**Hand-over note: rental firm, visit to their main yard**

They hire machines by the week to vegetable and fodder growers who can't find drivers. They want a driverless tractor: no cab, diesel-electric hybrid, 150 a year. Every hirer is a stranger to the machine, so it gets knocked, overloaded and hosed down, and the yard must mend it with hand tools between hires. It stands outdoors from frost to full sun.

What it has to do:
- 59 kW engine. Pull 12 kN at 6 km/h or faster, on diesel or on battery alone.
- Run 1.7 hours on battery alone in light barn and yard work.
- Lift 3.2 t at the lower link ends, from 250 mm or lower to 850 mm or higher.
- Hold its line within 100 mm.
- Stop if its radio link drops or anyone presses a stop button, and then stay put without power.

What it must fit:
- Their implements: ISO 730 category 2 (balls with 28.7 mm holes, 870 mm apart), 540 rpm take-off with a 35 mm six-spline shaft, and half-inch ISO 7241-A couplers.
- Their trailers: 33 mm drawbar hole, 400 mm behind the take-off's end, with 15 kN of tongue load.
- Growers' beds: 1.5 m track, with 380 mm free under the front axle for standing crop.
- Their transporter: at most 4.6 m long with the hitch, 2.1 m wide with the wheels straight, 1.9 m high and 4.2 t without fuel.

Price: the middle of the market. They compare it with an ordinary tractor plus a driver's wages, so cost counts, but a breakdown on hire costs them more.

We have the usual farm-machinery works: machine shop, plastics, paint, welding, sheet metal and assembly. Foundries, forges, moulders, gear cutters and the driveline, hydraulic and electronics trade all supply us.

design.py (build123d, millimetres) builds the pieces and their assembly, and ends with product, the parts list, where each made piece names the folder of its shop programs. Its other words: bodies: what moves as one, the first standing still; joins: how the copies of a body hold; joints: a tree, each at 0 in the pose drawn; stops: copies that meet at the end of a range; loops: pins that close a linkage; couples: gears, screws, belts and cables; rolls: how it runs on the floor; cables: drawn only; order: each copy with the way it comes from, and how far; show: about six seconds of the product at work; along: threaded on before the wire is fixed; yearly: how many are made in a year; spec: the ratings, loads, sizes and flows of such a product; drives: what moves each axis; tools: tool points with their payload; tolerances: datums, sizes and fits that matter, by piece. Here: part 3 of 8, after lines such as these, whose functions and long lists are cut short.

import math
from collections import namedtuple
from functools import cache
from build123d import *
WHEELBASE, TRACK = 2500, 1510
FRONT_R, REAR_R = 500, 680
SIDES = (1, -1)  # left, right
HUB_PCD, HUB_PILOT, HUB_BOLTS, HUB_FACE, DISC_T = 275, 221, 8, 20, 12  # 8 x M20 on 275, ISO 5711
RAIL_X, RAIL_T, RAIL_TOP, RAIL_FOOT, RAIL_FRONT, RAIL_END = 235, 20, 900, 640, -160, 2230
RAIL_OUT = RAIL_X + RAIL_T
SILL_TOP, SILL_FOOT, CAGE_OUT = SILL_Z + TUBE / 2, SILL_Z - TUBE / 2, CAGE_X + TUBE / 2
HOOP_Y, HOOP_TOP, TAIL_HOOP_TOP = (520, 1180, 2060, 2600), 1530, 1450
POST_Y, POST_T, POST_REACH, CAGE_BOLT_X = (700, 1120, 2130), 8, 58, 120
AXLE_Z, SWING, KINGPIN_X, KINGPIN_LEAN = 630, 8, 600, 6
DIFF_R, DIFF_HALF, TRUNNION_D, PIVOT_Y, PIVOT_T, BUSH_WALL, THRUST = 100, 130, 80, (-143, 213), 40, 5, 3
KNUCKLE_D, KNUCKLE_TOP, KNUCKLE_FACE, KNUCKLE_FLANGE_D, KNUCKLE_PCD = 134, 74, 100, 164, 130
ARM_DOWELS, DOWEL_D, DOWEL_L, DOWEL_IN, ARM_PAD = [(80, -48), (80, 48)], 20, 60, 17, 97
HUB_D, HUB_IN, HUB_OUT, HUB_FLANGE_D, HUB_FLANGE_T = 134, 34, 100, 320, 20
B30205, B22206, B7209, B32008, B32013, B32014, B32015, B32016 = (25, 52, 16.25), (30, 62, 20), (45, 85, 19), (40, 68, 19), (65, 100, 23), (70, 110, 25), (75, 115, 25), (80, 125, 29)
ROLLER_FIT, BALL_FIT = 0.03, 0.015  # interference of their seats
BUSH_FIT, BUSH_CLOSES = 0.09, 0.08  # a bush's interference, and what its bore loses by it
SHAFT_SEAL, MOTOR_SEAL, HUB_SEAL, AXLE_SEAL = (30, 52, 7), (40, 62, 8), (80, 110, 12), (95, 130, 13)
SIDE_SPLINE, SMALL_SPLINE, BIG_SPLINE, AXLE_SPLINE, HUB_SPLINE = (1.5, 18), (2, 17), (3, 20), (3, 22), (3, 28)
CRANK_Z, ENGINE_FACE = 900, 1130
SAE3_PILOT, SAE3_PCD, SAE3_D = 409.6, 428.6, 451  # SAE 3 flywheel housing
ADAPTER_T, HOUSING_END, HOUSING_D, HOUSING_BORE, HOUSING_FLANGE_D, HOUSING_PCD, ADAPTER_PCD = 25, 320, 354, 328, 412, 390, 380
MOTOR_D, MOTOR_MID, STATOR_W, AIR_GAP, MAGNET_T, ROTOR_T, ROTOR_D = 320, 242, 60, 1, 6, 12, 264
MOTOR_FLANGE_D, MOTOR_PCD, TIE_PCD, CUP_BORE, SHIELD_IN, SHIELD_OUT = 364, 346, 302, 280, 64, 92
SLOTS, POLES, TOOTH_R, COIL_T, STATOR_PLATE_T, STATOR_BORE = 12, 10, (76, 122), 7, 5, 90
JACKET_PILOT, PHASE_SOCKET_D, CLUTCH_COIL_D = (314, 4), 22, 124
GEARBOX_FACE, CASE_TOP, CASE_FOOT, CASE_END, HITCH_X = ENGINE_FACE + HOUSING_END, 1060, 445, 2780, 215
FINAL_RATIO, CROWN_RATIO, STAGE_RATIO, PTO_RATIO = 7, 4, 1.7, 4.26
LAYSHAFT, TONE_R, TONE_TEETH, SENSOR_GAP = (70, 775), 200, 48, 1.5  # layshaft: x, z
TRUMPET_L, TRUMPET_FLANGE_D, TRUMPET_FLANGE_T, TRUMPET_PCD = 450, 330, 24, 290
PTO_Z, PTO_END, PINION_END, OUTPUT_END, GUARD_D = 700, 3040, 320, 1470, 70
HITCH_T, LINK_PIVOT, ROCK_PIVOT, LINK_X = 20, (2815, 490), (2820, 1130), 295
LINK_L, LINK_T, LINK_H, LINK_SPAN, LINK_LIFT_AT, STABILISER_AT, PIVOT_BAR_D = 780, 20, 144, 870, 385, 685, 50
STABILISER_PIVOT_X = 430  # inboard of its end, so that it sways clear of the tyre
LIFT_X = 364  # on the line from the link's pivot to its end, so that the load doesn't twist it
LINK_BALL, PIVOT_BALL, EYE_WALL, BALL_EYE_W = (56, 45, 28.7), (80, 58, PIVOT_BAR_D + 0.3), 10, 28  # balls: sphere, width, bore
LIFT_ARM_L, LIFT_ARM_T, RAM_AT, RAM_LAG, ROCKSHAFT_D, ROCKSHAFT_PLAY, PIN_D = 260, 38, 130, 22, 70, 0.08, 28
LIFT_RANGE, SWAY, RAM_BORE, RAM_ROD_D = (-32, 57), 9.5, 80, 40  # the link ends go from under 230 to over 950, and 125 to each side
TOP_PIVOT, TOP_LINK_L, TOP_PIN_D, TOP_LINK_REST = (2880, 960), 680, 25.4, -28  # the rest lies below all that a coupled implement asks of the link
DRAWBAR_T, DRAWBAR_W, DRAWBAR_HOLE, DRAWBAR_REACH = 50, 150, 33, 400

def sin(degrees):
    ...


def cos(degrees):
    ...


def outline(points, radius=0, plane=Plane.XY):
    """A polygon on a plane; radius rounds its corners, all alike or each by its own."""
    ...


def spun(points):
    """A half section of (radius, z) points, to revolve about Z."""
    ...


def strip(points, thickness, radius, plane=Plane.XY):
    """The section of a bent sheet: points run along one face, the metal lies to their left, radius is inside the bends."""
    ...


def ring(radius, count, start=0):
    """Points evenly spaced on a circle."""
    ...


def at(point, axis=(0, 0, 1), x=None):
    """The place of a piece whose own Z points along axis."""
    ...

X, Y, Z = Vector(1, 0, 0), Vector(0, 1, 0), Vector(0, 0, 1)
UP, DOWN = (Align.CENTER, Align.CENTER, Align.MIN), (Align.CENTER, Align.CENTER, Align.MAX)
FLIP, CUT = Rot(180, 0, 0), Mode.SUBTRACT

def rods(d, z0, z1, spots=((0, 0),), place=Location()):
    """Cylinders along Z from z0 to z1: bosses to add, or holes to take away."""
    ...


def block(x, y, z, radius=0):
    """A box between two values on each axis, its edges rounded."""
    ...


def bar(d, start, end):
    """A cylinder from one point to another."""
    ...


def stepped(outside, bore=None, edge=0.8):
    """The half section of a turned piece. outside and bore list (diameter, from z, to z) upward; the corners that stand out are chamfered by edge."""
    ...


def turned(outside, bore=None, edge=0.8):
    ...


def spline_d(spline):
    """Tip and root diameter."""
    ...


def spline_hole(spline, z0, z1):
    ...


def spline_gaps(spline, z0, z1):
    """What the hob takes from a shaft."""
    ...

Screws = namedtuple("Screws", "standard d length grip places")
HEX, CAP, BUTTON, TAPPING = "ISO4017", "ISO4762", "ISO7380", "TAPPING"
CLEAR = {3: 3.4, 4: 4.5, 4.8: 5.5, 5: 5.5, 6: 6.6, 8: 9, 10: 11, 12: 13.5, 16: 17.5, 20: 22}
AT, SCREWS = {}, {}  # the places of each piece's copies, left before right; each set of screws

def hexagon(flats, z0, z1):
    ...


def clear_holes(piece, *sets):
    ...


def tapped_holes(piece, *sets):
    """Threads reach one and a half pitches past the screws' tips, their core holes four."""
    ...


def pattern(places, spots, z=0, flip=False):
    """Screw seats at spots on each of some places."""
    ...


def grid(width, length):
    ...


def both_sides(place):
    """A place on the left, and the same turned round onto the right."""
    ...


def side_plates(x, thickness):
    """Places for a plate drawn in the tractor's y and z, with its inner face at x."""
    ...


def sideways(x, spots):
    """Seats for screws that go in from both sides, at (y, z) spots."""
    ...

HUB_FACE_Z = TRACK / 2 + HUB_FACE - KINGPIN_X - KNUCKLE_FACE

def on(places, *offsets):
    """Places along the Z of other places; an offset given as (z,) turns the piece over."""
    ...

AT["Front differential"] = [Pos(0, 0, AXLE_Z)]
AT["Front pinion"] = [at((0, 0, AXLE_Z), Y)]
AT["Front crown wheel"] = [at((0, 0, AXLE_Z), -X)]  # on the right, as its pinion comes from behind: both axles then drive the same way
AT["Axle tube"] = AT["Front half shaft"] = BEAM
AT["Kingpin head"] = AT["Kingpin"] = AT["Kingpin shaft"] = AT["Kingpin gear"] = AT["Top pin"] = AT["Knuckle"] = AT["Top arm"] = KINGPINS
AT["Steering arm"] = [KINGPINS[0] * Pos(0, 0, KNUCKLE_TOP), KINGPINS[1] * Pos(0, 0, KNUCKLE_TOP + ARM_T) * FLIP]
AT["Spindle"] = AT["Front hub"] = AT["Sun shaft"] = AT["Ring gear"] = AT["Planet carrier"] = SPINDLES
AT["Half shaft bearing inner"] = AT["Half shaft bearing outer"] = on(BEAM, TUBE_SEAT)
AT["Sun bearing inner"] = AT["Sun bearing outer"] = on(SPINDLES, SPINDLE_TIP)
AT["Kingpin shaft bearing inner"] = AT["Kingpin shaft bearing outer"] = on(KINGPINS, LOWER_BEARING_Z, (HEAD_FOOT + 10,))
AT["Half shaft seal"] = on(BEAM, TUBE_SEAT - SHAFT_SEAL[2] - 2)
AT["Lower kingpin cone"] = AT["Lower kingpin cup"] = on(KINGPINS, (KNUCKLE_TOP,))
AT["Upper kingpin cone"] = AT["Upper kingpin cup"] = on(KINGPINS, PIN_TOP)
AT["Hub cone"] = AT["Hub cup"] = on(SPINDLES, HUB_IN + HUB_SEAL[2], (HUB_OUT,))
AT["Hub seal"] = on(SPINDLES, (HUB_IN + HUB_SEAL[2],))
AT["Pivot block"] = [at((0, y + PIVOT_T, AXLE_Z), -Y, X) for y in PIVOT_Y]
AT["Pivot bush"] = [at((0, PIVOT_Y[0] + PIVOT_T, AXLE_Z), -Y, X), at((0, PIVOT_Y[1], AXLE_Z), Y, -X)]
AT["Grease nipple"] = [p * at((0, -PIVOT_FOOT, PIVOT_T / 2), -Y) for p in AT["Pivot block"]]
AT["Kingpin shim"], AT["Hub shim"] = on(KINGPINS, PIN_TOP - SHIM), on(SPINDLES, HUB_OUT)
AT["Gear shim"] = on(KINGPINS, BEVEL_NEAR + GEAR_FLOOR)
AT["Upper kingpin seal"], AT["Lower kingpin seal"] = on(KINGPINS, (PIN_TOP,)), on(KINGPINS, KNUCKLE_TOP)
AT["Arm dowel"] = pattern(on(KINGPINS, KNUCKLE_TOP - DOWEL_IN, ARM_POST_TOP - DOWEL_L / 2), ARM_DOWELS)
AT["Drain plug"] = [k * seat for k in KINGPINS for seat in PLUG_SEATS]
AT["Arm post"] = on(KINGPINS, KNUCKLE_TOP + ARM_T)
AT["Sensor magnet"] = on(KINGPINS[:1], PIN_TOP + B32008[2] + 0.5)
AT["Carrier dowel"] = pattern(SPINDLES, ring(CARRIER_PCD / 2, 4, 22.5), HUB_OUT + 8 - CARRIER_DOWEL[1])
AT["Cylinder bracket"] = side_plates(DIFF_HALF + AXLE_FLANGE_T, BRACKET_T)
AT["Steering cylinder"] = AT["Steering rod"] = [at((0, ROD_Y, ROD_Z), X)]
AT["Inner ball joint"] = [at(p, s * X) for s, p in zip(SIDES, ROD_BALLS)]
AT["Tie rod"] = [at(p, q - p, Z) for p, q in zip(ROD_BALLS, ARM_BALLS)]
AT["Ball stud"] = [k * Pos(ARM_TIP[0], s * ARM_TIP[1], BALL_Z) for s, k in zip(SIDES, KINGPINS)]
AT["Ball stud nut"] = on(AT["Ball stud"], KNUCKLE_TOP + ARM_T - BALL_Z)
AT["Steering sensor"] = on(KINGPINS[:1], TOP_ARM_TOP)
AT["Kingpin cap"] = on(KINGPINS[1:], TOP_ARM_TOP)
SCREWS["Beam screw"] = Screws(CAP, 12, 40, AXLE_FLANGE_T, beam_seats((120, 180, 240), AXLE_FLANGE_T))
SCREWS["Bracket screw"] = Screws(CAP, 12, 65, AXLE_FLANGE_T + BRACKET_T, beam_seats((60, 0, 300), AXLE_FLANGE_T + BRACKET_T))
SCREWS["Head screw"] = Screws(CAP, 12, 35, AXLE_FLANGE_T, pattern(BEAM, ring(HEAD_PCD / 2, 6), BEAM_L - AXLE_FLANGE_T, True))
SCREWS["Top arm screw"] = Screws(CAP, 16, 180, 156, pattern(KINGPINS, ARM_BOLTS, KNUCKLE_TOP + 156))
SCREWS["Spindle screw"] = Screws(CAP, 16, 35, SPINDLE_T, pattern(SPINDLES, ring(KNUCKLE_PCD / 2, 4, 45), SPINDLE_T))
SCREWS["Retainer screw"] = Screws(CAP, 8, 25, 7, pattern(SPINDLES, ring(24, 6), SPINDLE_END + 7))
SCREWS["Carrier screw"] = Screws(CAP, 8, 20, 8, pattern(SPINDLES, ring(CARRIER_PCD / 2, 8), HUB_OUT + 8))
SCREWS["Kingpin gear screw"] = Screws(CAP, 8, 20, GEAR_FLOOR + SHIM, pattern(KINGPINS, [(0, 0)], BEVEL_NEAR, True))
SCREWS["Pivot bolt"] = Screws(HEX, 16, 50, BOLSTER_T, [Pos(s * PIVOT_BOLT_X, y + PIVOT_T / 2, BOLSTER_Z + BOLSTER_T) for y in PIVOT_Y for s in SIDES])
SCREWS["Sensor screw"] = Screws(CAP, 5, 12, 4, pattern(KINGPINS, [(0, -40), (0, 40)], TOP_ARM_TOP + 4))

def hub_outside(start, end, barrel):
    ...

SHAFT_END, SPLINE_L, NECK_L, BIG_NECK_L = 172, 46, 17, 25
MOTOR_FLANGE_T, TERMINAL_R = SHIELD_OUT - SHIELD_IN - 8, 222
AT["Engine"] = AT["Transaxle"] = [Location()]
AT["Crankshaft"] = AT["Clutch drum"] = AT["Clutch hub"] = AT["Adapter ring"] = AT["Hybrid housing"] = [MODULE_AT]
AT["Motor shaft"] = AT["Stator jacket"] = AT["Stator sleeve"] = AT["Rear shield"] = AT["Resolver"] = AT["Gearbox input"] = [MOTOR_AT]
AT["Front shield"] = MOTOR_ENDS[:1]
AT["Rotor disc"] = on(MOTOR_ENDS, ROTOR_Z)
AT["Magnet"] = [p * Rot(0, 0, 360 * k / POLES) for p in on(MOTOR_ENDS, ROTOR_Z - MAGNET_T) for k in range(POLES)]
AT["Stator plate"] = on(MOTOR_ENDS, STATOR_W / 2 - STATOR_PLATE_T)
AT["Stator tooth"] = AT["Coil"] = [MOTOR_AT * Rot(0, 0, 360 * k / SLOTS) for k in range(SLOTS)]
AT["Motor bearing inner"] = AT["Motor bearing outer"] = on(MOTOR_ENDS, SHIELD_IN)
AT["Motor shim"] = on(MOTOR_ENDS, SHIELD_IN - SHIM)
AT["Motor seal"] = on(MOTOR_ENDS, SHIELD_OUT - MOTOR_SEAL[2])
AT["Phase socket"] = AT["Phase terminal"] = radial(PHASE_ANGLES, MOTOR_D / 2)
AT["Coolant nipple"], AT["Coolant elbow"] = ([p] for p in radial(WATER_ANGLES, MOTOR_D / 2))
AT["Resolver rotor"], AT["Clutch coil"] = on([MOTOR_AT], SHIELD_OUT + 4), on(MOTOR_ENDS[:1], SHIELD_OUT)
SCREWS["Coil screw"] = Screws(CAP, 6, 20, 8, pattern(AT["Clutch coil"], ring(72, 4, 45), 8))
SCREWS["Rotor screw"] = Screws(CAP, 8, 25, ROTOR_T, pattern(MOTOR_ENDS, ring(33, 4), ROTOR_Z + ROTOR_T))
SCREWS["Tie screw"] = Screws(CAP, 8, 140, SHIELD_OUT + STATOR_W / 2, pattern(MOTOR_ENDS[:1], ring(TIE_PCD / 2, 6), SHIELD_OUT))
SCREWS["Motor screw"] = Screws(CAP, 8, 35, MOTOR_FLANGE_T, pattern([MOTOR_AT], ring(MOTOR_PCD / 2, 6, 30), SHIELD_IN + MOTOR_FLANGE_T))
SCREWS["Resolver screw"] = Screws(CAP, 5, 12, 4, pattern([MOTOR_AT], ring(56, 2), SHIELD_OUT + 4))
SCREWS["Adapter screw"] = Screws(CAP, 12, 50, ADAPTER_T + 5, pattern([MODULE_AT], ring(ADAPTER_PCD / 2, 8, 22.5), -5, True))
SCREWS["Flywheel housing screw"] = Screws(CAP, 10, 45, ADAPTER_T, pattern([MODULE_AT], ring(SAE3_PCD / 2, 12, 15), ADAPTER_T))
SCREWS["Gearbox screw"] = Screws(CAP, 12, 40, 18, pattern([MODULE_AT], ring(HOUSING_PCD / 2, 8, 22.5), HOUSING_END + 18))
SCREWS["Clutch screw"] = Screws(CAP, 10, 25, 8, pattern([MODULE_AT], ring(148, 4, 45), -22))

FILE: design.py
def make_resolver():
    with BuildPart() as resolver:
        add(rods(128, SHIELD_OUT, SHIELD_OUT + 4) + rods(92, SHIELD_OUT, SHIELD_OUT + 18))
        add(rods(57, 0, 200) + clear_holes("Resolver", "Resolver screw"), mode=CUT)
    return resolver.part


def make_resolver_rotor():
    """One lobe for each pair of poles."""
    with BuildPart() as rotor:
        with BuildSketch():
            Circle(25.5)
            with PolarLocations(12, POLES // 2):
                Circle(16)
            Circle(MOTOR_SEAL[0] / 2 - 0.015, mode=CUT)
        extrude(amount=12)
    return rotor.part


def make_phase_socket():
    """It lies flush in the jacket, so the winding is brazed to its stud while the stator is still open."""
    with BuildPart() as socket:
        add(rods(10, -23, -20) + rods(PHASE_SOCKET_D, -20, 0))
        add(rods(16, -10, 0) + rods(8, -18, 0), mode=CUT)
    return socket.part


def make_phase_terminal():
    """Plugged into its socket through the housing, and held by its coupling nut."""
    top = TERMINAL_R - MOTOR_D / 2
    with BuildPart() as terminal:
        add(rods(8, -17, 0) + rods(16, -9, 0) + rods(22, 0, top + 10) + [bar(18, (0, 0, top), (26, 0, top))])
    return terminal.part


def make_coolant_nipple():
    with BuildPart() as nipple:
        add(rods(16, -18, 0.2) + rods(22, 0.2, 30) + rods(14, 30, 44))
        Hole(5)
    return nipple.part


ELBOW_Z, ELBOW_L = 44, 30


def make_coolant_elbow():
    with BuildPart() as elbow:
        add(rods(16, -18, 0.2) + rods(22, 0.2, ELBOW_Z + 10) + [bar(14, (0, 0, ELBOW_Z), (-ELBOW_L, 0, ELBOW_Z))])
        add(rods(10, -18, ELBOW_Z + 6) + [bar(9, (0, 0, ELBOW_Z), (-ELBOW_L, 0, ELBOW_Z))], mode=CUT)
    return elbow.part


def make_clutch_coil():
    """The clutch's stationary field, on the motor's front shield; it works on the hub across an air gap."""
    reach = MOTOR_MID - SHIELD_OUT - 34.5
    with BuildPart() as coil:
        revolve(stepped([(160, 0, 8), (CLUTCH_COIL_D, 8, reach)], [(84, 0, reach)]), Axis.Z)
        add(clear_holes("Clutch coil", "Coil screw"), mode=CUT)
    return coil.part


def make_clutch_drum():
    """Torsional damper and the clutch's driving half."""
    with BuildPart() as drum:
        revolve(spun([(60, -30), (160, -30), (160, -22), (132, -22), (132, 40), (120, 40), (120, -16), (60, -16)]), Axis.Z)
        add(clear_holes("Clutch drum", "Clutch screw"), mode=CUT)
    return drum.part


def make_clutch_hub():
    start = MOTOR_MID - SHAFT_END
    with BuildPart() as hub:
        revolve(spun([(0, -15.5), (119.5, -15.5), (119.5, 20), (40, 34), (32, start + SPLINE_L), (0, start + SPLINE_L)]), Axis.Z)
        add(spline_hole(SMALL_SPLINE, start - 0.5, start + SPLINE_L), mode=CUT)
    return hub.part


# ================================================================ engine, transaxle and rear axle
ENGINE_BOLTS, GEARBOX_BOLTS = [(520, 830), (600, 830)], [(1620, 670), (1800, 670), (2036, 740), (2036, 850)]
HITCH_BOLTS = [(y, z) for y in (2700, 2750) for z in (540, 1000)]
WATER_PORTS = [at((150, 440, 1321), X), at((-150, 470, 1021), -X)]
CYLINDER_Y = [500 + 130 * k for k in range(4)]
TRUMPETS = both_sides(at((RAIL_X, WHEELBASE, REAR_R), X))
REAR_HUBS = on(TRUMPETS, KINGPIN_X + KNUCKLE_FACE - RAIL_X)
SHAFT_IN, LOCKNUT_T, HUB_WASHER_T, REAR_HUB_Z = -86, 15, 20, KINGPIN_X + KNUCKLE_FACE - RAIL_X
REAR_HUB_IN, REAR_HUB_OUT, THREAD_START, THREAD_END = 2, 84, SHAFT_IN + 60, -4  # the thread runs on under the inner cone
AT["Gearbox output"] = AT["Propeller tube"] = AT["Propeller guard"] = [at((0, 0, AXLE_Z), Y)]
AT["Propeller sleeve"] = [at((0, PINION_END - 49.5, AXLE_Z), Y), at((0, OUTPUT_END + 49.5, AXLE_Z), -Y)]
AT["Rear differential"] = [at((0, WHEELBASE, REAR_R), X)]
AT["PTO shaft"] = [at((0, 0, PTO_Z), Y)]
AT["Trumpet"] = AT["Half shaft"] = AT["Final drive"] = TRUMPETS
AT["Inner axle cone"] = AT["Inner axle cup"] = on(TRUMPETS, -10)
AT["Outer axle cone"] = AT["Outer axle cup"] = on(TRUMPETS, (TRUMPET_L - AXLE_SEAL[2],))
AT["Axle seal"] = on(TRUMPETS, TRUMPET_L - AXLE_SEAL[2])
AT["Locknut"] = on(TRUMPETS, -10 - LOCKNUT_T)
AT["Rear hub"] = REAR_HUBS
AT["Hub washer"] = on(REAR_HUBS, REAR_HUB_OUT)
SCREWS["Hub bolt"] = Screws(HEX, 20, 55, HUB_WASHER_T, on(REAR_HUBS, REAR_HUB_OUT + HUB_WASHER_T))
SCREWS["Trumpet bolt"] = Screws(HEX, 16, 50, TRUMPET_FLANGE_T, pattern(TRUMPETS, ring(TRUMPET_PCD / 2, 8, 22.5), TRUMPET_FLANGE_T))
SCREWS["Guard set bolt"] = Screws(HEX, 8, 16, 3, [at((0, OUTPUT_END + 50, AXLE_Z - GUARD_D / 2 - 16), -Z)])
SCREWS["Engine bolt"] = Screws(HEX, 16, 45, RAIL_T, sideways(RAIL_OUT, ENGINE_BOLTS))
SCREWS["Rail bolt"] = Screws(HEX, 16, 45, RAIL_T, sideways(RAIL_OUT, GEARBOX_BOLTS))
SILENCER_AT, AIR_CLEANER_AT = at((-215, 700, 1270), -X), Pos(0, 1075, 1150)
TAPPED = {"Engine": ["Engine bolt", "Flywheel housing screw", "Silencer screw", "Air cleaner screw"], "Crankshaft": ["Clutch screw"],
          "Transaxle": ["Rail bolt", "Trumpet bolt", "Hitch bolt", "Top bracket bolt", "Drawbar bolt", "Cage bolt", "Pump screw", "Filter screw", "Valve screw", "Chamber screw", "Guard screw", "Guard set bolt"],
          "Front differential": ["Beam screw", "Bracket screw"], "Kingpin shaft": ["Kingpin gear screw"]}


def rail_pad(y, z, length, height):
    """It fits between the rails; its lower edges are chamfered to lead it in."""
    side = [(RAIL_X - 4, z - height / 2), (RAIL_X, z - height / 2 + 10), (RAIL_X, z + height / 2)]
    return Solid.extrude(outline(side + [(-x, h) for x, h in side[::-1]], plane=Plane.XZ.offset(length / 2 - y)).face(), Y * length)


@cache
def make_engine():
    """Four cylinders in line, with sump, manifolds, injection pump, filter, starter and alternator."""
    with BuildPart() as engine:
        side = [(-105, 690), (105, 690), (120, 790), (165, 800), (165, 940), (115, 1020), (115, 1320), (-115, 1320), (-115, 1020), (-165, 940), (-165, 800), (-120, 790)]
        extrude(outline(side, 8, Plane.XZ.offset(-410)), 610, dir=Y)
        add([block((-90, 90), (430, 990), (1300, 1395), 22), block((-170, 170), (385, 420), (810, 1150), 14), rail_pad(560, 830, 140, 70)])
        add([bar(SAE3_D, (0, 1010, CRANK_Z), (0, ENGINE_FACE, CRANK_Z)), block((-120, 120), (1020, ENGINE_FACE), (1080, 1150))])
        add([bar(64, (s * 170, 470, 1270), (s * 170, 930, 1270)) for s in SIDES] + [bar(44, (-170, y, 1270), (170, y, 1270)) for y in CYLINDER_Y])
        add([block((-215, -170), (640, 760), (1235, 1305)), block((110, 215), (440, 700), (1000, 1130), 14), bar(90, (170, 800, 990), (170, 800, 1140))])
        add([bar(100, (-170, 790, 1000), (-170, 1012, 1000)), bar(130, (-160, 400, 1115), (-160, 560, 1115))] + [stub for p in WATER_PORTS for stub in rods(44, -70, 0, place=p)])
        add([bar(20, (60, y, 1380), (60, y, 1415)) for y in CYLINDER_Y] + [STAY_MOUNT * block((-20, 20), (-16, 16), (-96, 0))])
        add(rods(6, 0, -14, place=STAY_MOUNT), mode=CUT)
        add([bar(SAE3_PILOT, (0, 1040, CRANK_Z), (0, ENGINE_FACE, CRANK_Z)), bar(70.1, (0, 380, CRANK_Z), (0, 1040, CRANK_Z))], mode=CUT)
        add([bar(220, (0, y - 45, CRANK_Z), (0, y + 45, CRANK_Z)) for y in CYLINDER_Y] + [bar(100, (0, y, CRANK_Z), (0, y, 1230)) for y in CYLINDER_Y], mode=CUT)
        add(tapped_holes("Engine", *TAPPED["Engine"]), mode=CUT)
    return engine.part


@cache
def make_crankshaft():
    with BuildPart() as crank:
        add(rods(70, 350 - ENGINE_FACE, -80) + rods(350, -80, -30) + rods(150, 350 - ENGINE_FACE, 380 - ENGINE_FACE))
        add([web for y in CYLINDER_Y for s in SIDES for web in rods(130, y - ENGINE_FACE + s * 22, y - ENGINE_FACE + s * 44.8, [(0, 26 if y in CYLINDER_Y[1:3] else -26)])])
        add(tapped_holes("Crankshaft", "Clutch screw"), mode=CUT)
    return crank.part


RANGE_Y, OUTPUT_GEAR_Y, PTO_GEAR_Y, COLLAR_Y, CASE_INSIDE = (1680, 1730), (1735, 1775), (2705, 2745), (1566, 1578), 172
RANGE_R, LAY_R = (math.hypot(LAYSHAFT[0], z - LAYSHAFT[1]) / (1 + STAGE_RATIO) for z in (CRANK_Z, AXLE_Z))
PTO_R = (CRANK_Z - PTO_Z) / (1 + PTO_RATIO)
SENSOR_L = HITCH_X - CASE_INSIDE + 1 - SENSOR_GAP
AT["Layshaft"] = [at((LAYSHAFT[0], 0, LAYSHAFT[1]), Y)]
AT["Speed sensor"] = sideways(HITCH_X, [(WHEELBASE - (TONE_R - 10) * cos(45), REAR_R + (TONE_R - 10) * sin(45))])
RESOLVER_LEAD_Y = GEARBOX_FACE + 26


@cache
def make_transaxle():
    face, axle = GEARBOX_FACE, lambda x: (x, WHEELBASE, REAR_R)
    along = lambda d, y0, y1, z=CRANK_Z: bar(d, (0, y0, z), (0, y1, z))
    with BuildPart() as case:
        add([along(HOUSING_FLANGE_D, face, face + 18), along(360, face, 1570), block((-195, 195), (1560, 2300), (CASE_FOOT, CASE_TOP), 24)])
        add([block((-HITCH_X, HITCH_X), (2240, CASE_END), (CASE_FOOT, CASE_TOP), 14), bar(TRUMPET_FLANGE_D + 10, axle(-RAIL_X), axle(RAIL_X)), along(130, CASE_END - 10, PTO_END - 90, PTO_Z)])
        add([rail_pad(y, z, 52, 52) for y, z in GEARBOX_BOLTS] + [along(96, OUTPUT_END + 5, 1570, AXLE_Z), block((-20, 20), (CASE_END - 10, PTO_END - 90), (PTO_Z, PTO_Z + 80))])
        add([bar(50, (s * CAGE_BOLT_X, HOOP_Y[3], CASE_TOP - 20), (s * CAGE_BOLT_X, HOOP_Y[3], SILL_FOOT)) for s in SIDES])
        add([along(MOTOR_FLANGE_D, face, face + 16), along(300, face, face + 44), along(60.1, face, 1600), along(GUARD_D + 0.2, OUTPUT_END, OUTPUT_END + 60, AXLE_Z), along(40.1, OUTPUT_END, 1600, AXLE_Z)], mode=CUT)
        add([block((-CASE_INSIDE, CASE_INSIDE), (1590, 2290), (CASE_FOOT + 12, CASE_TOP - 30)), block((-CASE_INSIDE, CASE_INSIDE), (2280, CASE_END - 30), (CASE_FOOT + 42, CASE_TOP - 30)), along(45.1, CASE_END - 40, PTO_END, PTO_Z)], mode=CUT)
        add([bar(200.1, axle(-RAIL_X), axle(RAIL_X)), bar(12, (0, RESOLVER_LEAD_Y, CRANK_Z), (0, RESOLVER_LEAD_Y, 1100))], mode=CUT)
        add(tapped_holes("Transaxle", *TAPPED["Transaxle"]) + clear_holes("Transaxle", "Gearbox screw"), mode=CUT)
        add([bar(2 * TONE_R + 10, axle(s * (CASE_INSIDE - 20)), axle(s * CASE_INSIDE)) for s in SIDES] + rods(40.1, COLLAR_Y[0], 1600, place=AT["Layshaft"][0]), mode=CUT)
        add([seat for p in AT["Layshaft"] + AT["Gearbox output"] for seat in rods(60.2, COLLAR_Y[0] - 0.1, COLLAR_Y[1] + 0.1, place=p)], mode=CUT)
        add([hole for p in AT["Speed sensor"] for hole in rods(16, 1, -SENSOR_L - 2, place=p)] + [hole for p in AT["Hitch dowel"] for hole in rods(DOWEL_D, 0, HITCH_DOWEL_L, place=p)], mode=CUT)
    return case.part


def make_gearbox_input():
    z = lambda y: y - ENGINE_FACE - MOTOR_MID
    with BuildPart() as shaft:
        add(rods(60, SHAFT_END - SPLINE_L, z(1600)) + rods(40, z(1600), z(PTO_GEAR_Y[1])) + rods(2 * RANGE_R - 0.6, *map(z, RANGE_Y)) + rods(2 * PTO_R - 0.6, *map(z, PTO_GEAR_Y)))
        add(rods(2 * PTO_R + 30, z(PTO_GEAR_Y[0] - 8), z(PTO_GEAR_Y[0] - 0.3)) + rods(170, z(1590.1), z(1660)) + rods(150, z(1780), z(1900)) + rods(130, z(1950), z(2080)))
        add(spline_hole(SMALL_SPLINE, SHAFT_END - SPLINE_L, SHAFT_END + 0.5), mode=CUT)
    return shaft.part


def make_layshaft():
    with BuildPart() as shaft:
        add(rods(40, COLLAR_Y[0], 2080) + rods(60, *COLLAR_Y) + rods(2 * RANGE_R * STAGE_RATIO - 0.6, *RANGE_Y) + rods(2 * LAY_R - 0.6, *OUTPUT_GEAR_Y))
    return shaft.part


CROWN_R, CROWN_X, PINION_D = 150, 38, 75


def make_gearbox_output():
    """The lower shaft: the front drive and its clutch at one end, the rear axle's hypoid pinion at the other."""
    with BuildPart() as shaft:
        add(rods(spline_d(SMALL_SPLINE)[0], OUTPUT_END, OUTPUT_END + 50) + rods(40, OUTPUT_END + 50, WHEELBASE - CROWN_R) + rods(2 * LAY_R * STAGE_RATIO - 0.6, *OUTPUT_GEAR_Y) + rods(60, *COLLAR_Y))
        add(rods(120, 1590.1, 1660) + rods(200, 1800, 1850) + rods(240, 1980, 2030) + rods(PINION_D, WHEELBASE - CROWN_R, WHEELBASE - 90))
        add(spline_gaps(SMALL_SPLINE, OUTPUT_END, OUTPUT_END + 50), mode=CUT)
    return shaft.part


def make_rear_differential():
    """Crown wheel and cage, with the brake discs and the suns of the final drives."""
    inner = RAIL_X + SHAFT_IN - 26
    with BuildPart() as cage:
        add(rods(2 * CROWN_R, CROWN_X, CROWN_X + 26) + rods(170, -70, 70) + rods(50, -inner - 16, inner + 16) + [disc for s in SIDES for disc in rods(220, s * 84, s * 104)])
    return cage.part


def make_final_drive():
    """The planet carrier, splined for the half shaft, with the toothed wheel that the speed sensor reads."""
    face = CASE_INSIDE - 1 - RAIL_X
    with BuildPart() as carrier:
        add(rods(200, SHAFT_IN - 26, SHAFT_IN + 46) + rods(2 * TONE_R, face - 6, face))
        with Locations((0, 0, face)), PolarLocations(TONE_R, TONE_TEETH, 180 / TONE_TEETH):
            Box(40, 12, 6, align=DOWN, mode=CUT)
        add([spline_hole(AXLE_SPLINE, SHAFT_IN - 0.5, SHAFT_IN + 46), *rods(50.2, SHAFT_IN - 26, SHAFT_IN - 9.8)], mode=CUT)
    return carrier.part


def make_pto_shaft():
    with BuildPart() as shaft:
        add(rods(2 * PTO_R * PTO_RATIO - 0.6, PTO_GEAR_Y[0], CASE_END - 30.1) + rods(45, PTO_GEAR_Y[1], PTO_END - 80) + rods(28.9, PTO_END - 80, PTO_END))
        with Locations((0, 0, PTO_END - 80)), PolarLocations(13, 6):  # ISO 500 type 1: 35 mm, six splines
            Box(8.9, 8.7, 80, align=UP)
    return shaft.part


SLEEVE_L, SLEEVE_SPIGOT, PROP_D, PROP_WALL = 58, 14, 50, 2


def make_propeller_sleeve():
    with BuildPart() as sleeve:
        revolve(stepped([(56, 0, SLEEVE_L - SLEEVE_SPIGOT), (PROP_D - 2 * PROP_WALL - 0.1, SLEEVE_L - SLEEVE_SPIGOT, SLEEVE_L)], edge=0.5), Axis.Z)
        add(spline_hole(SMALL_SPLINE, 0, SLEEVE_L), mode=CUT)
    return sleeve.part


def make_propeller_tube():
    inset = SLEEVE_L - SLEEVE_SPIGOT - 49.5
    return turned([(PROP_D, PINION_END + inset, OUTPUT_END - inset)], [(PROP_D - 2 * PROP_WALL, PINION_END + inset, OUTPUT_END - inset)], 0)


def make_propeller_guard():
    span = (PIVOT_Y[1] + PIVOT_T + 0.5, OUTPUT_END + 59.5)
    return turned([(GUARD_D, *span)], [(GUARD_D - 4, *span)], 0)


@cache
def make_trumpet():
    t, end, seal = TRUMPET_FLANGE_T, TRUMPET_L, TRUMPET_L - AXLE_SEAL[2]
    inner, outer = ((bearing[1] - ROLLER_FIT) / 2 for bearing in (B32015, B32016))
    outside = [(99, -10), (100, -9), (100, 0), (TRUMPET_FLANGE_D / 2, 0), (TRUMPET_FLANGE_D / 2, t), (118, t), (118, t + 6), (88, t + 45), (72, end - 100), (82, end - 70), (82, end)]
    inside = [(AXLE_SEAL[1] / 2 + 1, end), (AXLE_SEAL[1] / 2, end - 1), (AXLE_SEAL[1] / 2, seal), (outer, seal), (outer, seal - B32016[2]), (54, seal - B32016[2]), (54, end - 70),
              (58, end - 100), (72, 80), (51, 40), (51, B32015[2] - 10), (inner, B32015[2] - 10), (inner, -9), (inner + 1, -10)]
    with BuildPart() as trumpet:
        revolve(spun(outside + inside), Axis.Z)
        add(clear_holes("Trumpet", "Trumpet bolt"), mode=CUT)
    return trumpet.part


@cache
def make_half_shaft():
    """Its inner spline and neck are induction-hardened; at the tyre's grip, 14 kN m, the neck carries 365 MPa in shear and the shank 170."""
    (tip, root), (hub_tip, hub_root) = spline_d(AXLE_SPLINE), spline_d(HUB_SPLINE)
    seal, hub, end = TRUMPET_L - AXLE_SEAL[2], REAR_HUB_Z + REAR_HUB_IN, REAR_HUB_Z + REAR_HUB_OUT - 1
    steps = [(tip, SHAFT_IN, THREAD_START - BIG_NECK_L), (root - 0.5, THREAD_START - BIG_NECK_L, THREAD_START), (B32015[0], THREAD_START, seal - B32016[2] - 2),
             (B32016[0] + ROLLER_FIT, seal - B32016[2] - 2, seal), (AXLE_SEAL[0], seal, hub), (hub_root - 0.5, hub, hub + BIG_NECK_L), (hub_tip, hub + BIG_NECK_L, end)]
    with BuildPart() as shaft:
        revolve(stepped(steps), Axis.Z)  # M75 x 2 for the locknut, which slides the inner cone to set the bearings
        add([spline_gaps(AXLE_SPLINE, SHAFT_IN, THREAD_START - BIG_NECK_L), spline_gaps(HUB_SPLINE, hub + BIG_NECK_L, end)], mode=CUT)
        add(tapped_holes("Half shaft", "Hub bolt"), mode=CUT)
    return shaft.part


def make_locknut():
    with BuildPart() as nut:
        revolve(spun([(37.5, 0), (49, 0), (49, LOCKNUT_T - 4), (44, LOCKNUT_T), (37.5, LOCKNUT_T)]), Axis.Z)
        with PolarLocations(49, 4):
            Box(7, 8, 40, mode=CUT)
    return nut.part


@cache
def make_rear_hub():
    with BuildPart() as hub:
        revolve(stepped(hub_outside(REAR_HUB_IN, HUB_FACE_Z + 14, 136), [(70, REAR_HUB_IN, REAR_HUB_OUT), (110, REAR_HUB_OUT, HUB_FACE_Z + 14)]), Axis.Z)
        add([spline_hole(HUB_SPLINE, REAR_HUB_IN, REAR_HUB_OUT), *rods(20, 0, HUB_OUT, ring(HUB_PCD / 2, HUB_BOLTS))], mode=CUT)
    return hub.part


def washer(outside, hole, thickness):
    with BuildPart() as disc:
        with BuildSketch():
            Circle(outside / 2)
            Circle(hole / 2, mode=CUT)
        extrude(amount=thickness)
    return disc.part


def make_hub_washer():
    return washer(104, 20.5, HUB_WASHER_T)


# ================================================================ hitch: plates are drawn in the tractor's y and z
HITCH_OUT = HITCH_X + HITCH_T
LINK_AT, ROCK_AT, TOP_AT = Vector(0, *LINK_PIVOT), Vector(0, *ROCK_PIVOT), Vector(0, *TOP_PIVOT)
ARM_END, RAM_END, LIFT_POINT = ROCK_AT + Y * LIFT_ARM_L, ROCK_AT + Vector(0, cos(RAM_LAG), -sin(RAM_LAG)) * RAM_AT, LINK_AT + Y * LINK_LIFT_AT
ROCK_END, ARM_FLOAT, FORK_T, FORK_GAP, CHEEK_T, CHEEK_BOSS_T = LINK_X + LIFT_ARM_T / 2, 0.2, 12, 40, 10, 5
PIN_L, ROD_PIN_L, LINK_BOSS_T, ARM_WASHER_T = FORK_GAP + 2 * FORK_T, 85, 10, 15
ROD_SHIM_T = ROD_PIN_L - LIFT_ARM_T - LINK_BALL[1]
ROD_TOP_X, STABILISER_X = ROCK_END + ROD_SHIM_T + LINK_BALL[1] / 2, LINK_SPAN / 2 + LINK_T / 2 + LINK_BOSS_T + LINK_BALL[1] / 2
CLEVIS_HALF, BAR_PIN_X = PIVOT_BALL[1] / 2 + 0.3 + CHEEK_BOSS_T + CHEEK_T, STABILISER_PIVOT_X + PIVOT_BALL[1] / 2 + 5.3
BAR_END, LUG_T, LUG_GAP, BUSH_GREASE_Z = BAR_PIN_X + 16, 15, 52, 8
ROD_FEET, ROD_HEADS = ([p + X * (s * x) for s in SIDES] for p, x in ((LIFT_POINT, LIFT_X), (ARM_END, ROD_TOP_X)))
DROP_L, RAM_L = (ROD_HEADS[0] - ROD_FEET[0]).length, (RAM_END - LINK_AT).length
LINK_ENDS = [LINK_AT + Vector(s * LINK_SPAN / 2, LINK_L) for s in SIDES]
STABILISER_PIVOTS, STABILISER_ENDS = ([LINK_AT + Vector(s * x, y) for s in SIDES] for x, y in ((STABILISER_PIVOT_X, 0), (STABILISER_X, STABILISER_AT)))
STABILISER_L = (STABILISER_ENDS[0] - STABILISER_PIVOTS[0]).length
HITCH_DOWELS, HITCH_DOWEL_L, DOWEL_SLOT = [(2725, 620), (2725, 920)], 40, (DOWEL_D + 2, DOWEL_D + 0.05)  # the lower dowel stands in a slot: length, width
TOP_WAY = Vector(0, cos(TOP_LINK_REST), sin(TOP_LINK_REST))
TOP_REST = TOP_AT + TOP_WAY * 75 + Vector(0, sin(TOP_LINK_REST), -cos(TOP_LINK_REST)) * 25
FIXTURE_HOLES = [(2850, 1064), (2770, 1050), (2740, 760)]  # they hold the plate down while its seat is bored


def ram_length(angle):
    return (ROCK_AT + Vector(0, cos(angle - RAM_LAG), sin(angle - RAM_LAG)) * RAM_AT - LINK_AT).length


def stabiliser_length(sway):
    return (Vector(STABILISER_X - LINK_X, STABILISER_AT).rotate(Axis.Z, sway) - X * (STABILISER_PIVOT_X - LINK_X)).length


def paired(point, axis, x=X):
    return [at(point + X * (s * LINK_X), axis, x) for s in SIDES]


AT["Hitch plate"] = side_plates(HITCH_X, HITCH_T)
AT["Rockshaft"] = [at(ROCK_AT, X)]
AT["Rockshaft bush"] = both_sides(at(ROCK_AT + X * HITCH_OUT, X))
AT["Lift arm"] = [at(ROCK_AT + X * (s * LINK_X - LIFT_ARM_T / 2), X) for s in SIDES]
AT["Arm washer"] = both_sides(at(ROCK_AT + X * (ROCK_END + ARM_FLOAT), X))
AT["Hitch dowel"] = sideways(HITCH_OUT - HITCH_DOWEL_L, HITCH_DOWELS)
AT["Pivot bar"] = [at(LINK_AT, X)]
AT["Inner spacer"] = both_sides(at(LINK_AT + X * HITCH_OUT, X))
AT["Outer spacer"] = both_sides(at(LINK_AT + X * (LINK_X + CLEVIS_HALF + 0.3), X))
AT["Lower link"] = [at(LINK_AT + X * (s * LINK_X), s * Z, s * X) for s in SIDES]
AT["Pivot eye"] = AT["Pivot ball"] = sideways(LINK_X, [LINK_PIVOT])
AT["Stabiliser"] = AT["Stabiliser rod"] = AT["Stabiliser pin"] = [at(pivot, end - pivot, X) for pivot, end in zip(STABILISER_PIVOTS, STABILISER_ENDS)]

AT["Stabiliser ball"], AT["Stabiliser end ball"] = (sideways(p.X, [(p.Y, p.Z)]) for p in (STABILISER_PIVOTS[0], STABILISER_ENDS[0]))
AT["Lift cylinder"] = paired(LINK_AT, RAM_END - LINK_AT)
AT["Lift ram"] = paired(RAM_END, RAM_END - LINK_AT)
AT["Lift rod"] = [at(foot, head - foot, X * s) for s, foot, head in zip(SIDES, ROD_FEET, ROD_HEADS)]
AT["Rod ball"] = [at(head, X * s) for s, head in zip(SIDES, ROD_HEADS)]
AT["Rod shim"] = on(AT["Rod ball"], -LINK_BALL[1] / 2 - ROD_SHIM_T)
FORK_PINS = [p * at((0, 0, 0), X) for p in AT["Lift rod"]]
AT["Link eye"] = [at(p, X * s) for s, foot, end in zip(SIDES, ROD_FEET, LINK_ENDS) for p in (foot, end)]
AT["Link ball"] = [p for pair in zip(FORK_PINS, AT["Link eye"][1::2]) for p in pair]
AT["Link boss"] = on(sideways(LINK_SPAN / 2, [(LINK_PIVOT[0] + STABILISER_AT, LINK_PIVOT[1])]), LINK_T / 2, -LINK_T / 2 - LINK_BOSS_T)
AT["Hitch pin"] = [at(RAM_END + X * (s * (LINK_X + PIN_L / 2)), s * X) for s in SIDES]
AT["Rod pin"] = [p for head, fork, end in zip(AT["Rod ball"], FORK_PINS, AT["Stabiliser end ball"]) for p in on([head, end], LINK_BALL[1] / 2) + on([fork], ROD_PIN_L / 2)]
AT["Top pin lug"] = [at((x, 0, 0), X, Y) for x in (LUG_GAP / 2, -LUG_GAP / 2 - LUG_T)]
AT["Top bracket"] = [at((0, CASE_END, TOP_PIVOT[1]), Y)]
AT["Top link"] = [at(TOP_AT, TOP_WAY)]
AT["Top link pin"] = [at(TOP_AT + X * (LUG_GAP / 2 + LUG_T), X)]
AT["Top link rest"] = [at(TOP_REST, X)]
AT["Spring pin"] = [p * Pos(0, 0, -grip - 4.5) * Rot(0, 90, 0) for name, grip in (("Hitch pin", PIN_L), ("Rod pin", ROD_PIN_L), ("Top link pin", LUG_GAP + 2 * LUG_T)) for p in AT[name]]
AT["Bar pin"] = [at(LINK_AT + X * (s * BAR_PIN_X), Z) for s in SIDES]
AT["Drawbar"] = [Pos(0, 0, CASE_FOOT - DRAWBAR_T)]
AT["PTO guard"] = [Pos(0, PTO_END - 90, PTO_Z)]
AT["Rockshaft sensor"] = AT["Rockshaft magnet"] = [at(ROCK_AT + X * HITCH_X, -X, -Y)]
SCREWS["Hitch bolt"] = Screws(HEX, 20, 45, HITCH_T, sideways(HITCH_OUT, HITCH_BOLTS))
AT["Grease nipple"] += [p * at((0, 45, BUSH_GREASE_Z), Y) for p in AT["Rockshaft bush"]]
SCREWS["Arm bolt"] = Screws(HEX, 16, 40, ARM_WASHER_T, on(AT["Arm washer"], ARM_WASHER_T))
SCREWS["Magnet screw"] = Screws(CAP, 6, 12, 2, [at(ROCK_AT + Vector(HITCH_X - 28, ROCKSHAFT_D / 2 - 0.04 + 12), Y)])
SCREWS["Top bracket bolt"] = Screws(HEX, 16, 40, LUG_T, pattern(AT["Top bracket"], grid(170, 100), LUG_T))
SCREWS["Drawbar bolt"] = Screws(HEX, 20, 80, DRAWBAR_T, pattern(AT["Drawbar"], [(0, y) for y in (2420, 2580, 2740)], 0, True))
SCREWS["Guard screw"] = Screws(HEX, 8, 16, 3, [Pos(0, PTO_END - 90 - y, PTO_Z + 83) for y in (25, 75)])
SCREWS["Hitch sensor screw"] = Screws(CAP, 6, 16, 6, [at((HITCH_X - 6, ROCK_PIVOT[0] - 72, ROCK_PIVOT[1] + z), -X) for z in (-14, 14)])


def dowel_slot(stock=0):
    """It points at the other dowel, so that their distance doesn't matter."""
    with BuildSketch() as slot:
        with Locations(HITCH_DOWELS[0]):
            SlotOverall(*(size - 2 * stock for size in DOWEL_SLOT), rotation=90)
    return slot.sketch


@cache
def make_hitch_plate():
    """A hole and a slot for the transaxle's dowels, cut in one setting with the bush's seat, line it up with the other plate."""
    (ly, lz), (ry, rz) = LINK_PIVOT, ROCK_PIVOT
    with BuildPart() as plate:
        with BuildSketch():
            add(outline([(2672, 500), (ly - 50, lz - 48), (ly + 60, lz - 48), (ly + 60, lz + 60), (2810, 760), (ry + 72, rz - 70), (ry + 72, rz + 60), (ry - 95, rz + 60), (2672, 1040)], 45))
            with Locations(LINK_PIVOT):
                Circle(PIVOT_BAR_D / 2 + 0.2, mode=CUT)
            with Locations(ROCK_PIVOT):
                Circle(ROCKSHAFT_D / 2 + BUSH_WALL, mode=CUT)
            with Locations(*((ry - 72, rz + z) for z in (-14, 14))):
                Circle(3, mode=CUT)
            with Locations(HITCH_DOWELS[1]):
                Circle(DOWEL_D / 2, mode=CUT)
            add(dowel_slot(), mode=CUT)
            with Locations(*FIXTURE_HOLES):
                Circle(CLEAR[6] / 2, mode=CUT)
        extrude(amount=HITCH_T)
        add(clear_holes("Hitch plate", "Hitch bolt"), mode=CUT)
    return plate.part


@cache
def make_rockshaft():
    """The washers seat on its ends, so the arms float on their splines and don't clamp the bushes."""
    tip, root = spline_d(BIG_SPLINE)
    end, start = ROCK_END + ARM_FLOAT, ROCK_END - LIFT_ARM_T
    with BuildPart() as shaft:
        half = [(root - 0.5, start - BIG_NECK_L, start), (tip, start, end)]
        revolve(stepped([(d, -z1, -z0) for d, z0, z1 in half[::-1]] + [(ROCKSHAFT_D - ROCKSHAFT_PLAY, BIG_NECK_L - start, start - BIG_NECK_L)] + half), Axis.Z)
        add([spline_gaps(BIG_SPLINE, start, end), spline_gaps(BIG_SPLINE, -end, -start)], mode=CUT)
        add(tapped_holes("Rockshaft", "Arm bolt"), mode=CUT)
    return shaft.part


def make_rockshaft_bush():
    reach = ROCK_END - LIFT_ARM_T - HITCH_OUT - 0.2
    with BuildPart() as bush:
        revolve(stepped([(ROCKSHAFT_D + 2 * BUSH_WALL + BUSH_FIT, -HITCH_T, 0), (90, 0, reach)], [(ROCKSHAFT_D + BUSH_CLOSES, -HITCH_T, reach)]), Axis.Z)
        add(bar(6, (0, 0, BUSH_GREASE_Z), (0, 50, BUSH_GREASE_Z)), mode=CUT)
    return bush.part


def lever(eyes):
    """The outline round some eyes, each (x, y, radius), listed anticlockwise."""
    eyes, spans = [(Vector(x, y), r) for x, y, r in eyes], []
    for (a, r0), (b, r1) in zip(eyes, eyes[1:] + eyes[:1]):
        out = (b - a).normalized().rotate(Axis.Z, -math.degrees(math.acos((r0 - r1) / (b - a).length)))
        spans.append((a + out * r0, b + out * r1))
    arcs = [Edge.make_tangent_arc(end, end - start, after[0]) for (start, end), after in zip(spans, spans[1:] + spans[:1])]
    return Sketch([Face(Wire([Edge.make_line(*span) for span in spans] + arcs))])


@cache
def make_lift_arm():
    with BuildPart() as arm:
        ram = (RAM_AT * cos(RAM_LAG), -RAM_AT * sin(RAM_LAG))
        extrude(lever([(0, 0, 51), (*ram, 36), (LIFT_ARM_L, 0, 26)]), LIFT_ARM_T, dir=Z)
        add([spline_hole(BIG_SPLINE, 0, LIFT_ARM_T), *rods(PIN_D + 0.2, 0, LIFT_ARM_T, [ram, (LIFT_ARM_L, 0)])], mode=CUT)
    return arm.part


def make_arm_washer():
    return washer(84, 16.5, ARM_WASHER_T)


def make_pivot_bar():
    with BuildPart() as pivot:
        add(rods(PIVOT_BAR_D, -BAR_END, BAR_END))
        add([hole for p in AT["Bar pin"] for hole in rods(10, -30, 30, place=AT["Pivot bar"][0].inverse() * p)], mode=CUT)
    return pivot.part


def spacer(length):
    return turned([(60, 0, length)], [(PIVOT_BAR_D + 0.4, 0, length)], 0)


def make_inner_spacer():
    return spacer(LINK_X - CLEVIS_HALF - 0.3 - HITCH_OUT)


def make_outer_spacer():
    return spacer(STABILISER_PIVOT_X - PIVOT_BALL[1] / 2 - LINK_X - CLEVIS_HALF - 0.6)


@cache
def make_lower_link():
    """Cranked out in two steps to the implement's span; y runs rearward, x outward. Three ball eyes are welded into it."""
    mid, out, t, h = LIFT_X - LINK_X, LINK_SPAN / 2 - LINK_X, LINK_T / 2, LINK_H / 2
    upper = [(-h, h), (35, h), (85, 50), (130, 50), (165, h), (STABILISER_L, h), (LINK_L + 56, 50)]  # its waist clears the ram at full lift
    big, small = (size[0] + 2 * EYE_WALL + 0.4 for size in (PIVOT_BALL, LINK_BALL))
    with BuildPart() as link:
        extrude(strip([(t, -h - 10), (t, 190), (mid + t, 300), (mid + t, 470), (out + t, 630), (out + t, LINK_L + 70)], LINK_T, 3 * LINK_T), h + 1, both=True)
        radii = [h - 2, 40, 40, 40, 30, 0, 52]
        extrude(outline([(y, -z) for y, z in upper] + upper[::-1], radii + radii[::-1], Plane.YZ), 200, both=True, mode=Mode.INTERSECT)
        add([bar(d, (-30, y, 0), (out + 30, y, 0)) for d, y in ((big, 0), (small, LINK_LIFT_AT), (PIN_D + 0.4, STABILISER_AT), (small, LINK_L))], mode=CUT)
    return link.part


def ball(size):
    """A bored ball; its axis is Z."""
    sphere, width, bore = size
    with BuildPart() as piece:
        Sphere(sphere / 2)
        Box(sphere + 2, sphere + 2, width, mode=Mode.INTERSECT)
        Hole(bore / 2)
    return piece.part


def ball_eye(size):
    with BuildPart() as eye:
        Cylinder(size[0] / 2 + EYE_WALL, BALL_EYE_W)
        Sphere(size[0] / 2 + 0.05, mode=CUT)
    return eye.part


def make_pivot_eye():
    return ball_eye(PIVOT_BALL)


def make_link_eye():
    return ball_eye(LINK_BALL)


SWAY_TRAVEL = [stabiliser_length(s * SWAY) - STABILISER_L for s in (-1, 1)]
SWAY_PIN_D, SWAY_PIN_Z, LOCK_HOLE_Z, STABILISER_ROD_D, STABILISER_TUBE_END = 20, 270, 180, 36, 340
ACROSS = Rot(0, 90, 0)


def cross_pin(d, z):
    return bar(d, (0, -32, z), (0, 32, z))


def make_stabiliser():
    """A telescopic strut. With its pin through the rod's slot the link sways; through the other hole it is locked."""
    with BuildPart() as tube:
        add([ACROSS * ball_eye(PIVOT_BALL), *rods(BALL_EYE_W - 2, PIVOT_BALL[0] / 2 + 3, 90), *rods(50, 80, STABILISER_TUBE_END)])
        add([*rods(STABILISER_ROD_D + 0.3, 100, STABILISER_TUBE_END), cross_pin(SWAY_PIN_D + 0.1, SWAY_PIN_Z), cross_pin(SWAY_PIN_D + 0.1, LOCK_HOLE_Z)], mode=CUT)
    return tube.part


def make_stabiliser_rod():
    with BuildPart() as rod:
        add([Pos(0, 0, STABILISER_L) * ACROSS * ball_eye(LINK_BALL), *rods(BALL_EYE_W - 2, 600, STABILISER_L - LINK_BALL[0] / 2 - 3), *rods(STABILISER_ROD_D, 140, 610)])
        with BuildSketch(Plane.XZ):
            SlotCenterPoint((0, SWAY_PIN_Z - sum(SWAY_TRAVEL) / 2), (0, SWAY_PIN_Z - SWAY_TRAVEL[0]), SWAY_PIN_D + 0.1)
        extrude(amount=STABILISER_ROD_D, both=True, mode=CUT)
        add(cross_pin(SWAY_PIN_D + 0.1, LOCK_HOLE_Z), mode=CUT)
    return rod.part


def make_stabiliser_pin():
    with BuildPart() as pin:
        add([cross_pin(SWAY_PIN_D, SWAY_PIN_Z)] + [bar(28, (0, s * 25.2, SWAY_PIN_Z), (0, s * 32, SWAY_PIN_Z)) for s in SIDES])
    return pin.part


def clevis(gap, thickness, radius, hole, length):
    """A fork on a pin along X, its root toward +Z."""
    with BuildPart() as fork:
        add([bar(2 * radius, (-gap / 2 - thickness, 0, 0), (gap / 2 + thickness, 0, 0)), block((-gap / 2 - thickness, gap / 2 + thickness), (-radius, radius), (0, length + 20))])
        add([block((-gap / 2, gap / 2), (-60, 60), (-60, length)), bar(hole, (-60, 0, 0), (60, 0, 0))], mode=CUT)
    return fork.part


RAM_TRAVEL = [ram_length(angle) - RAM_L for angle in LIFT_RANGE]
RAM_GLAND = RAM_L + RAM_TRAVEL[0] - 120
RAM_PISTON = RAM_GLAND - 40 - RAM_TRAVEL[1] - 30
RAM_PORT = (0, -66, RAM_PISTON + RAM_TRAVEL[0] - 10)


def make_lift_cylinder():
    """Bosses in its fork locate the link's ball; the cheeks stand back from the swaying link."""
    floor, inner = RAM_PISTON + RAM_TRAVEL[0] - 0.5, CLEVIS_HALF - CHEEK_T - CHEEK_BOSS_T
    with BuildPart() as barrel:
        add([clevis(2 * (CLEVIS_HALF - CHEEK_T), CHEEK_T, 42, PIVOT_BAR_D + 0.3, 135), *rods(RAM_BORE + 12, floor - 30, RAM_GLAND), block((-20, 20), (RAM_PORT[1], 0), (floor - 28, floor + 24))])
        add([ACROSS * turned([(70, z0, z1)], [(PIVOT_BAR_D + 0.3, z0, z1)], 0) for z0, z1 in ((-CLEVIS_HALF, -inner), (inner, CLEVIS_HALF))])
        add(rods(RAM_BORE + 0.1, floor, RAM_GLAND - 39.5) + rods(RAM_ROD_D + 0.1, floor, RAM_GLAND), mode=CUT)
    return barrel.part


def make_lift_ram():
    with BuildPart() as ram:
        add([FLIP * clevis(FORK_GAP, FORK_T, 28, PIN_D + 0.2, 100), *rods(RAM_ROD_D, RAM_PISTON - RAM_L, -108), *rods(RAM_BORE, RAM_PISTON - RAM_L, RAM_PISTON - RAM_L + 30)])
    return ram.part


def make_lift_rod():
    """A turnbuckle between a fork and a ball eye, with a lock nut; its 100 of adjustment level the implement."""
    half, inner, cheek = ROD_PIN_L / 2, LINK_BALL[1] / 2 + 0.3, 8
    with BuildPart() as rod:
        add([ACROSS * turned([(40, z0, z1)], [(PIN_D + 0.2, z0, z1)], 0) for z0, z1 in ((-half, -inner), (inner, half))])
        add([clevis(ROD_PIN_L - 2 * cheek, cheek, 30, PIN_D + 0.2, 130), Pos(0, 0, DROP_L) * ACROSS * ball_eye(LINK_BALL)])
        add(rods(30, 140, DROP_L - 60) + rods(BALL_EYE_W - 2, DROP_L - 70, DROP_L - LINK_BALL[0] / 2 - 3) + rods(46, 210, 470) + [hexagon(46, 192, 210), bar(14, (0, -20, 340), (0, 90, 340))])
    return rod.part


def make_hitch_dowel():
    return turned([(DOWEL_D + 0.015, 0, HITCH_DOWEL_L)], edge=2)  # m6


def make_link_boss():
    return washer(56, PIN_D + 0.6, LINK_BOSS_T)
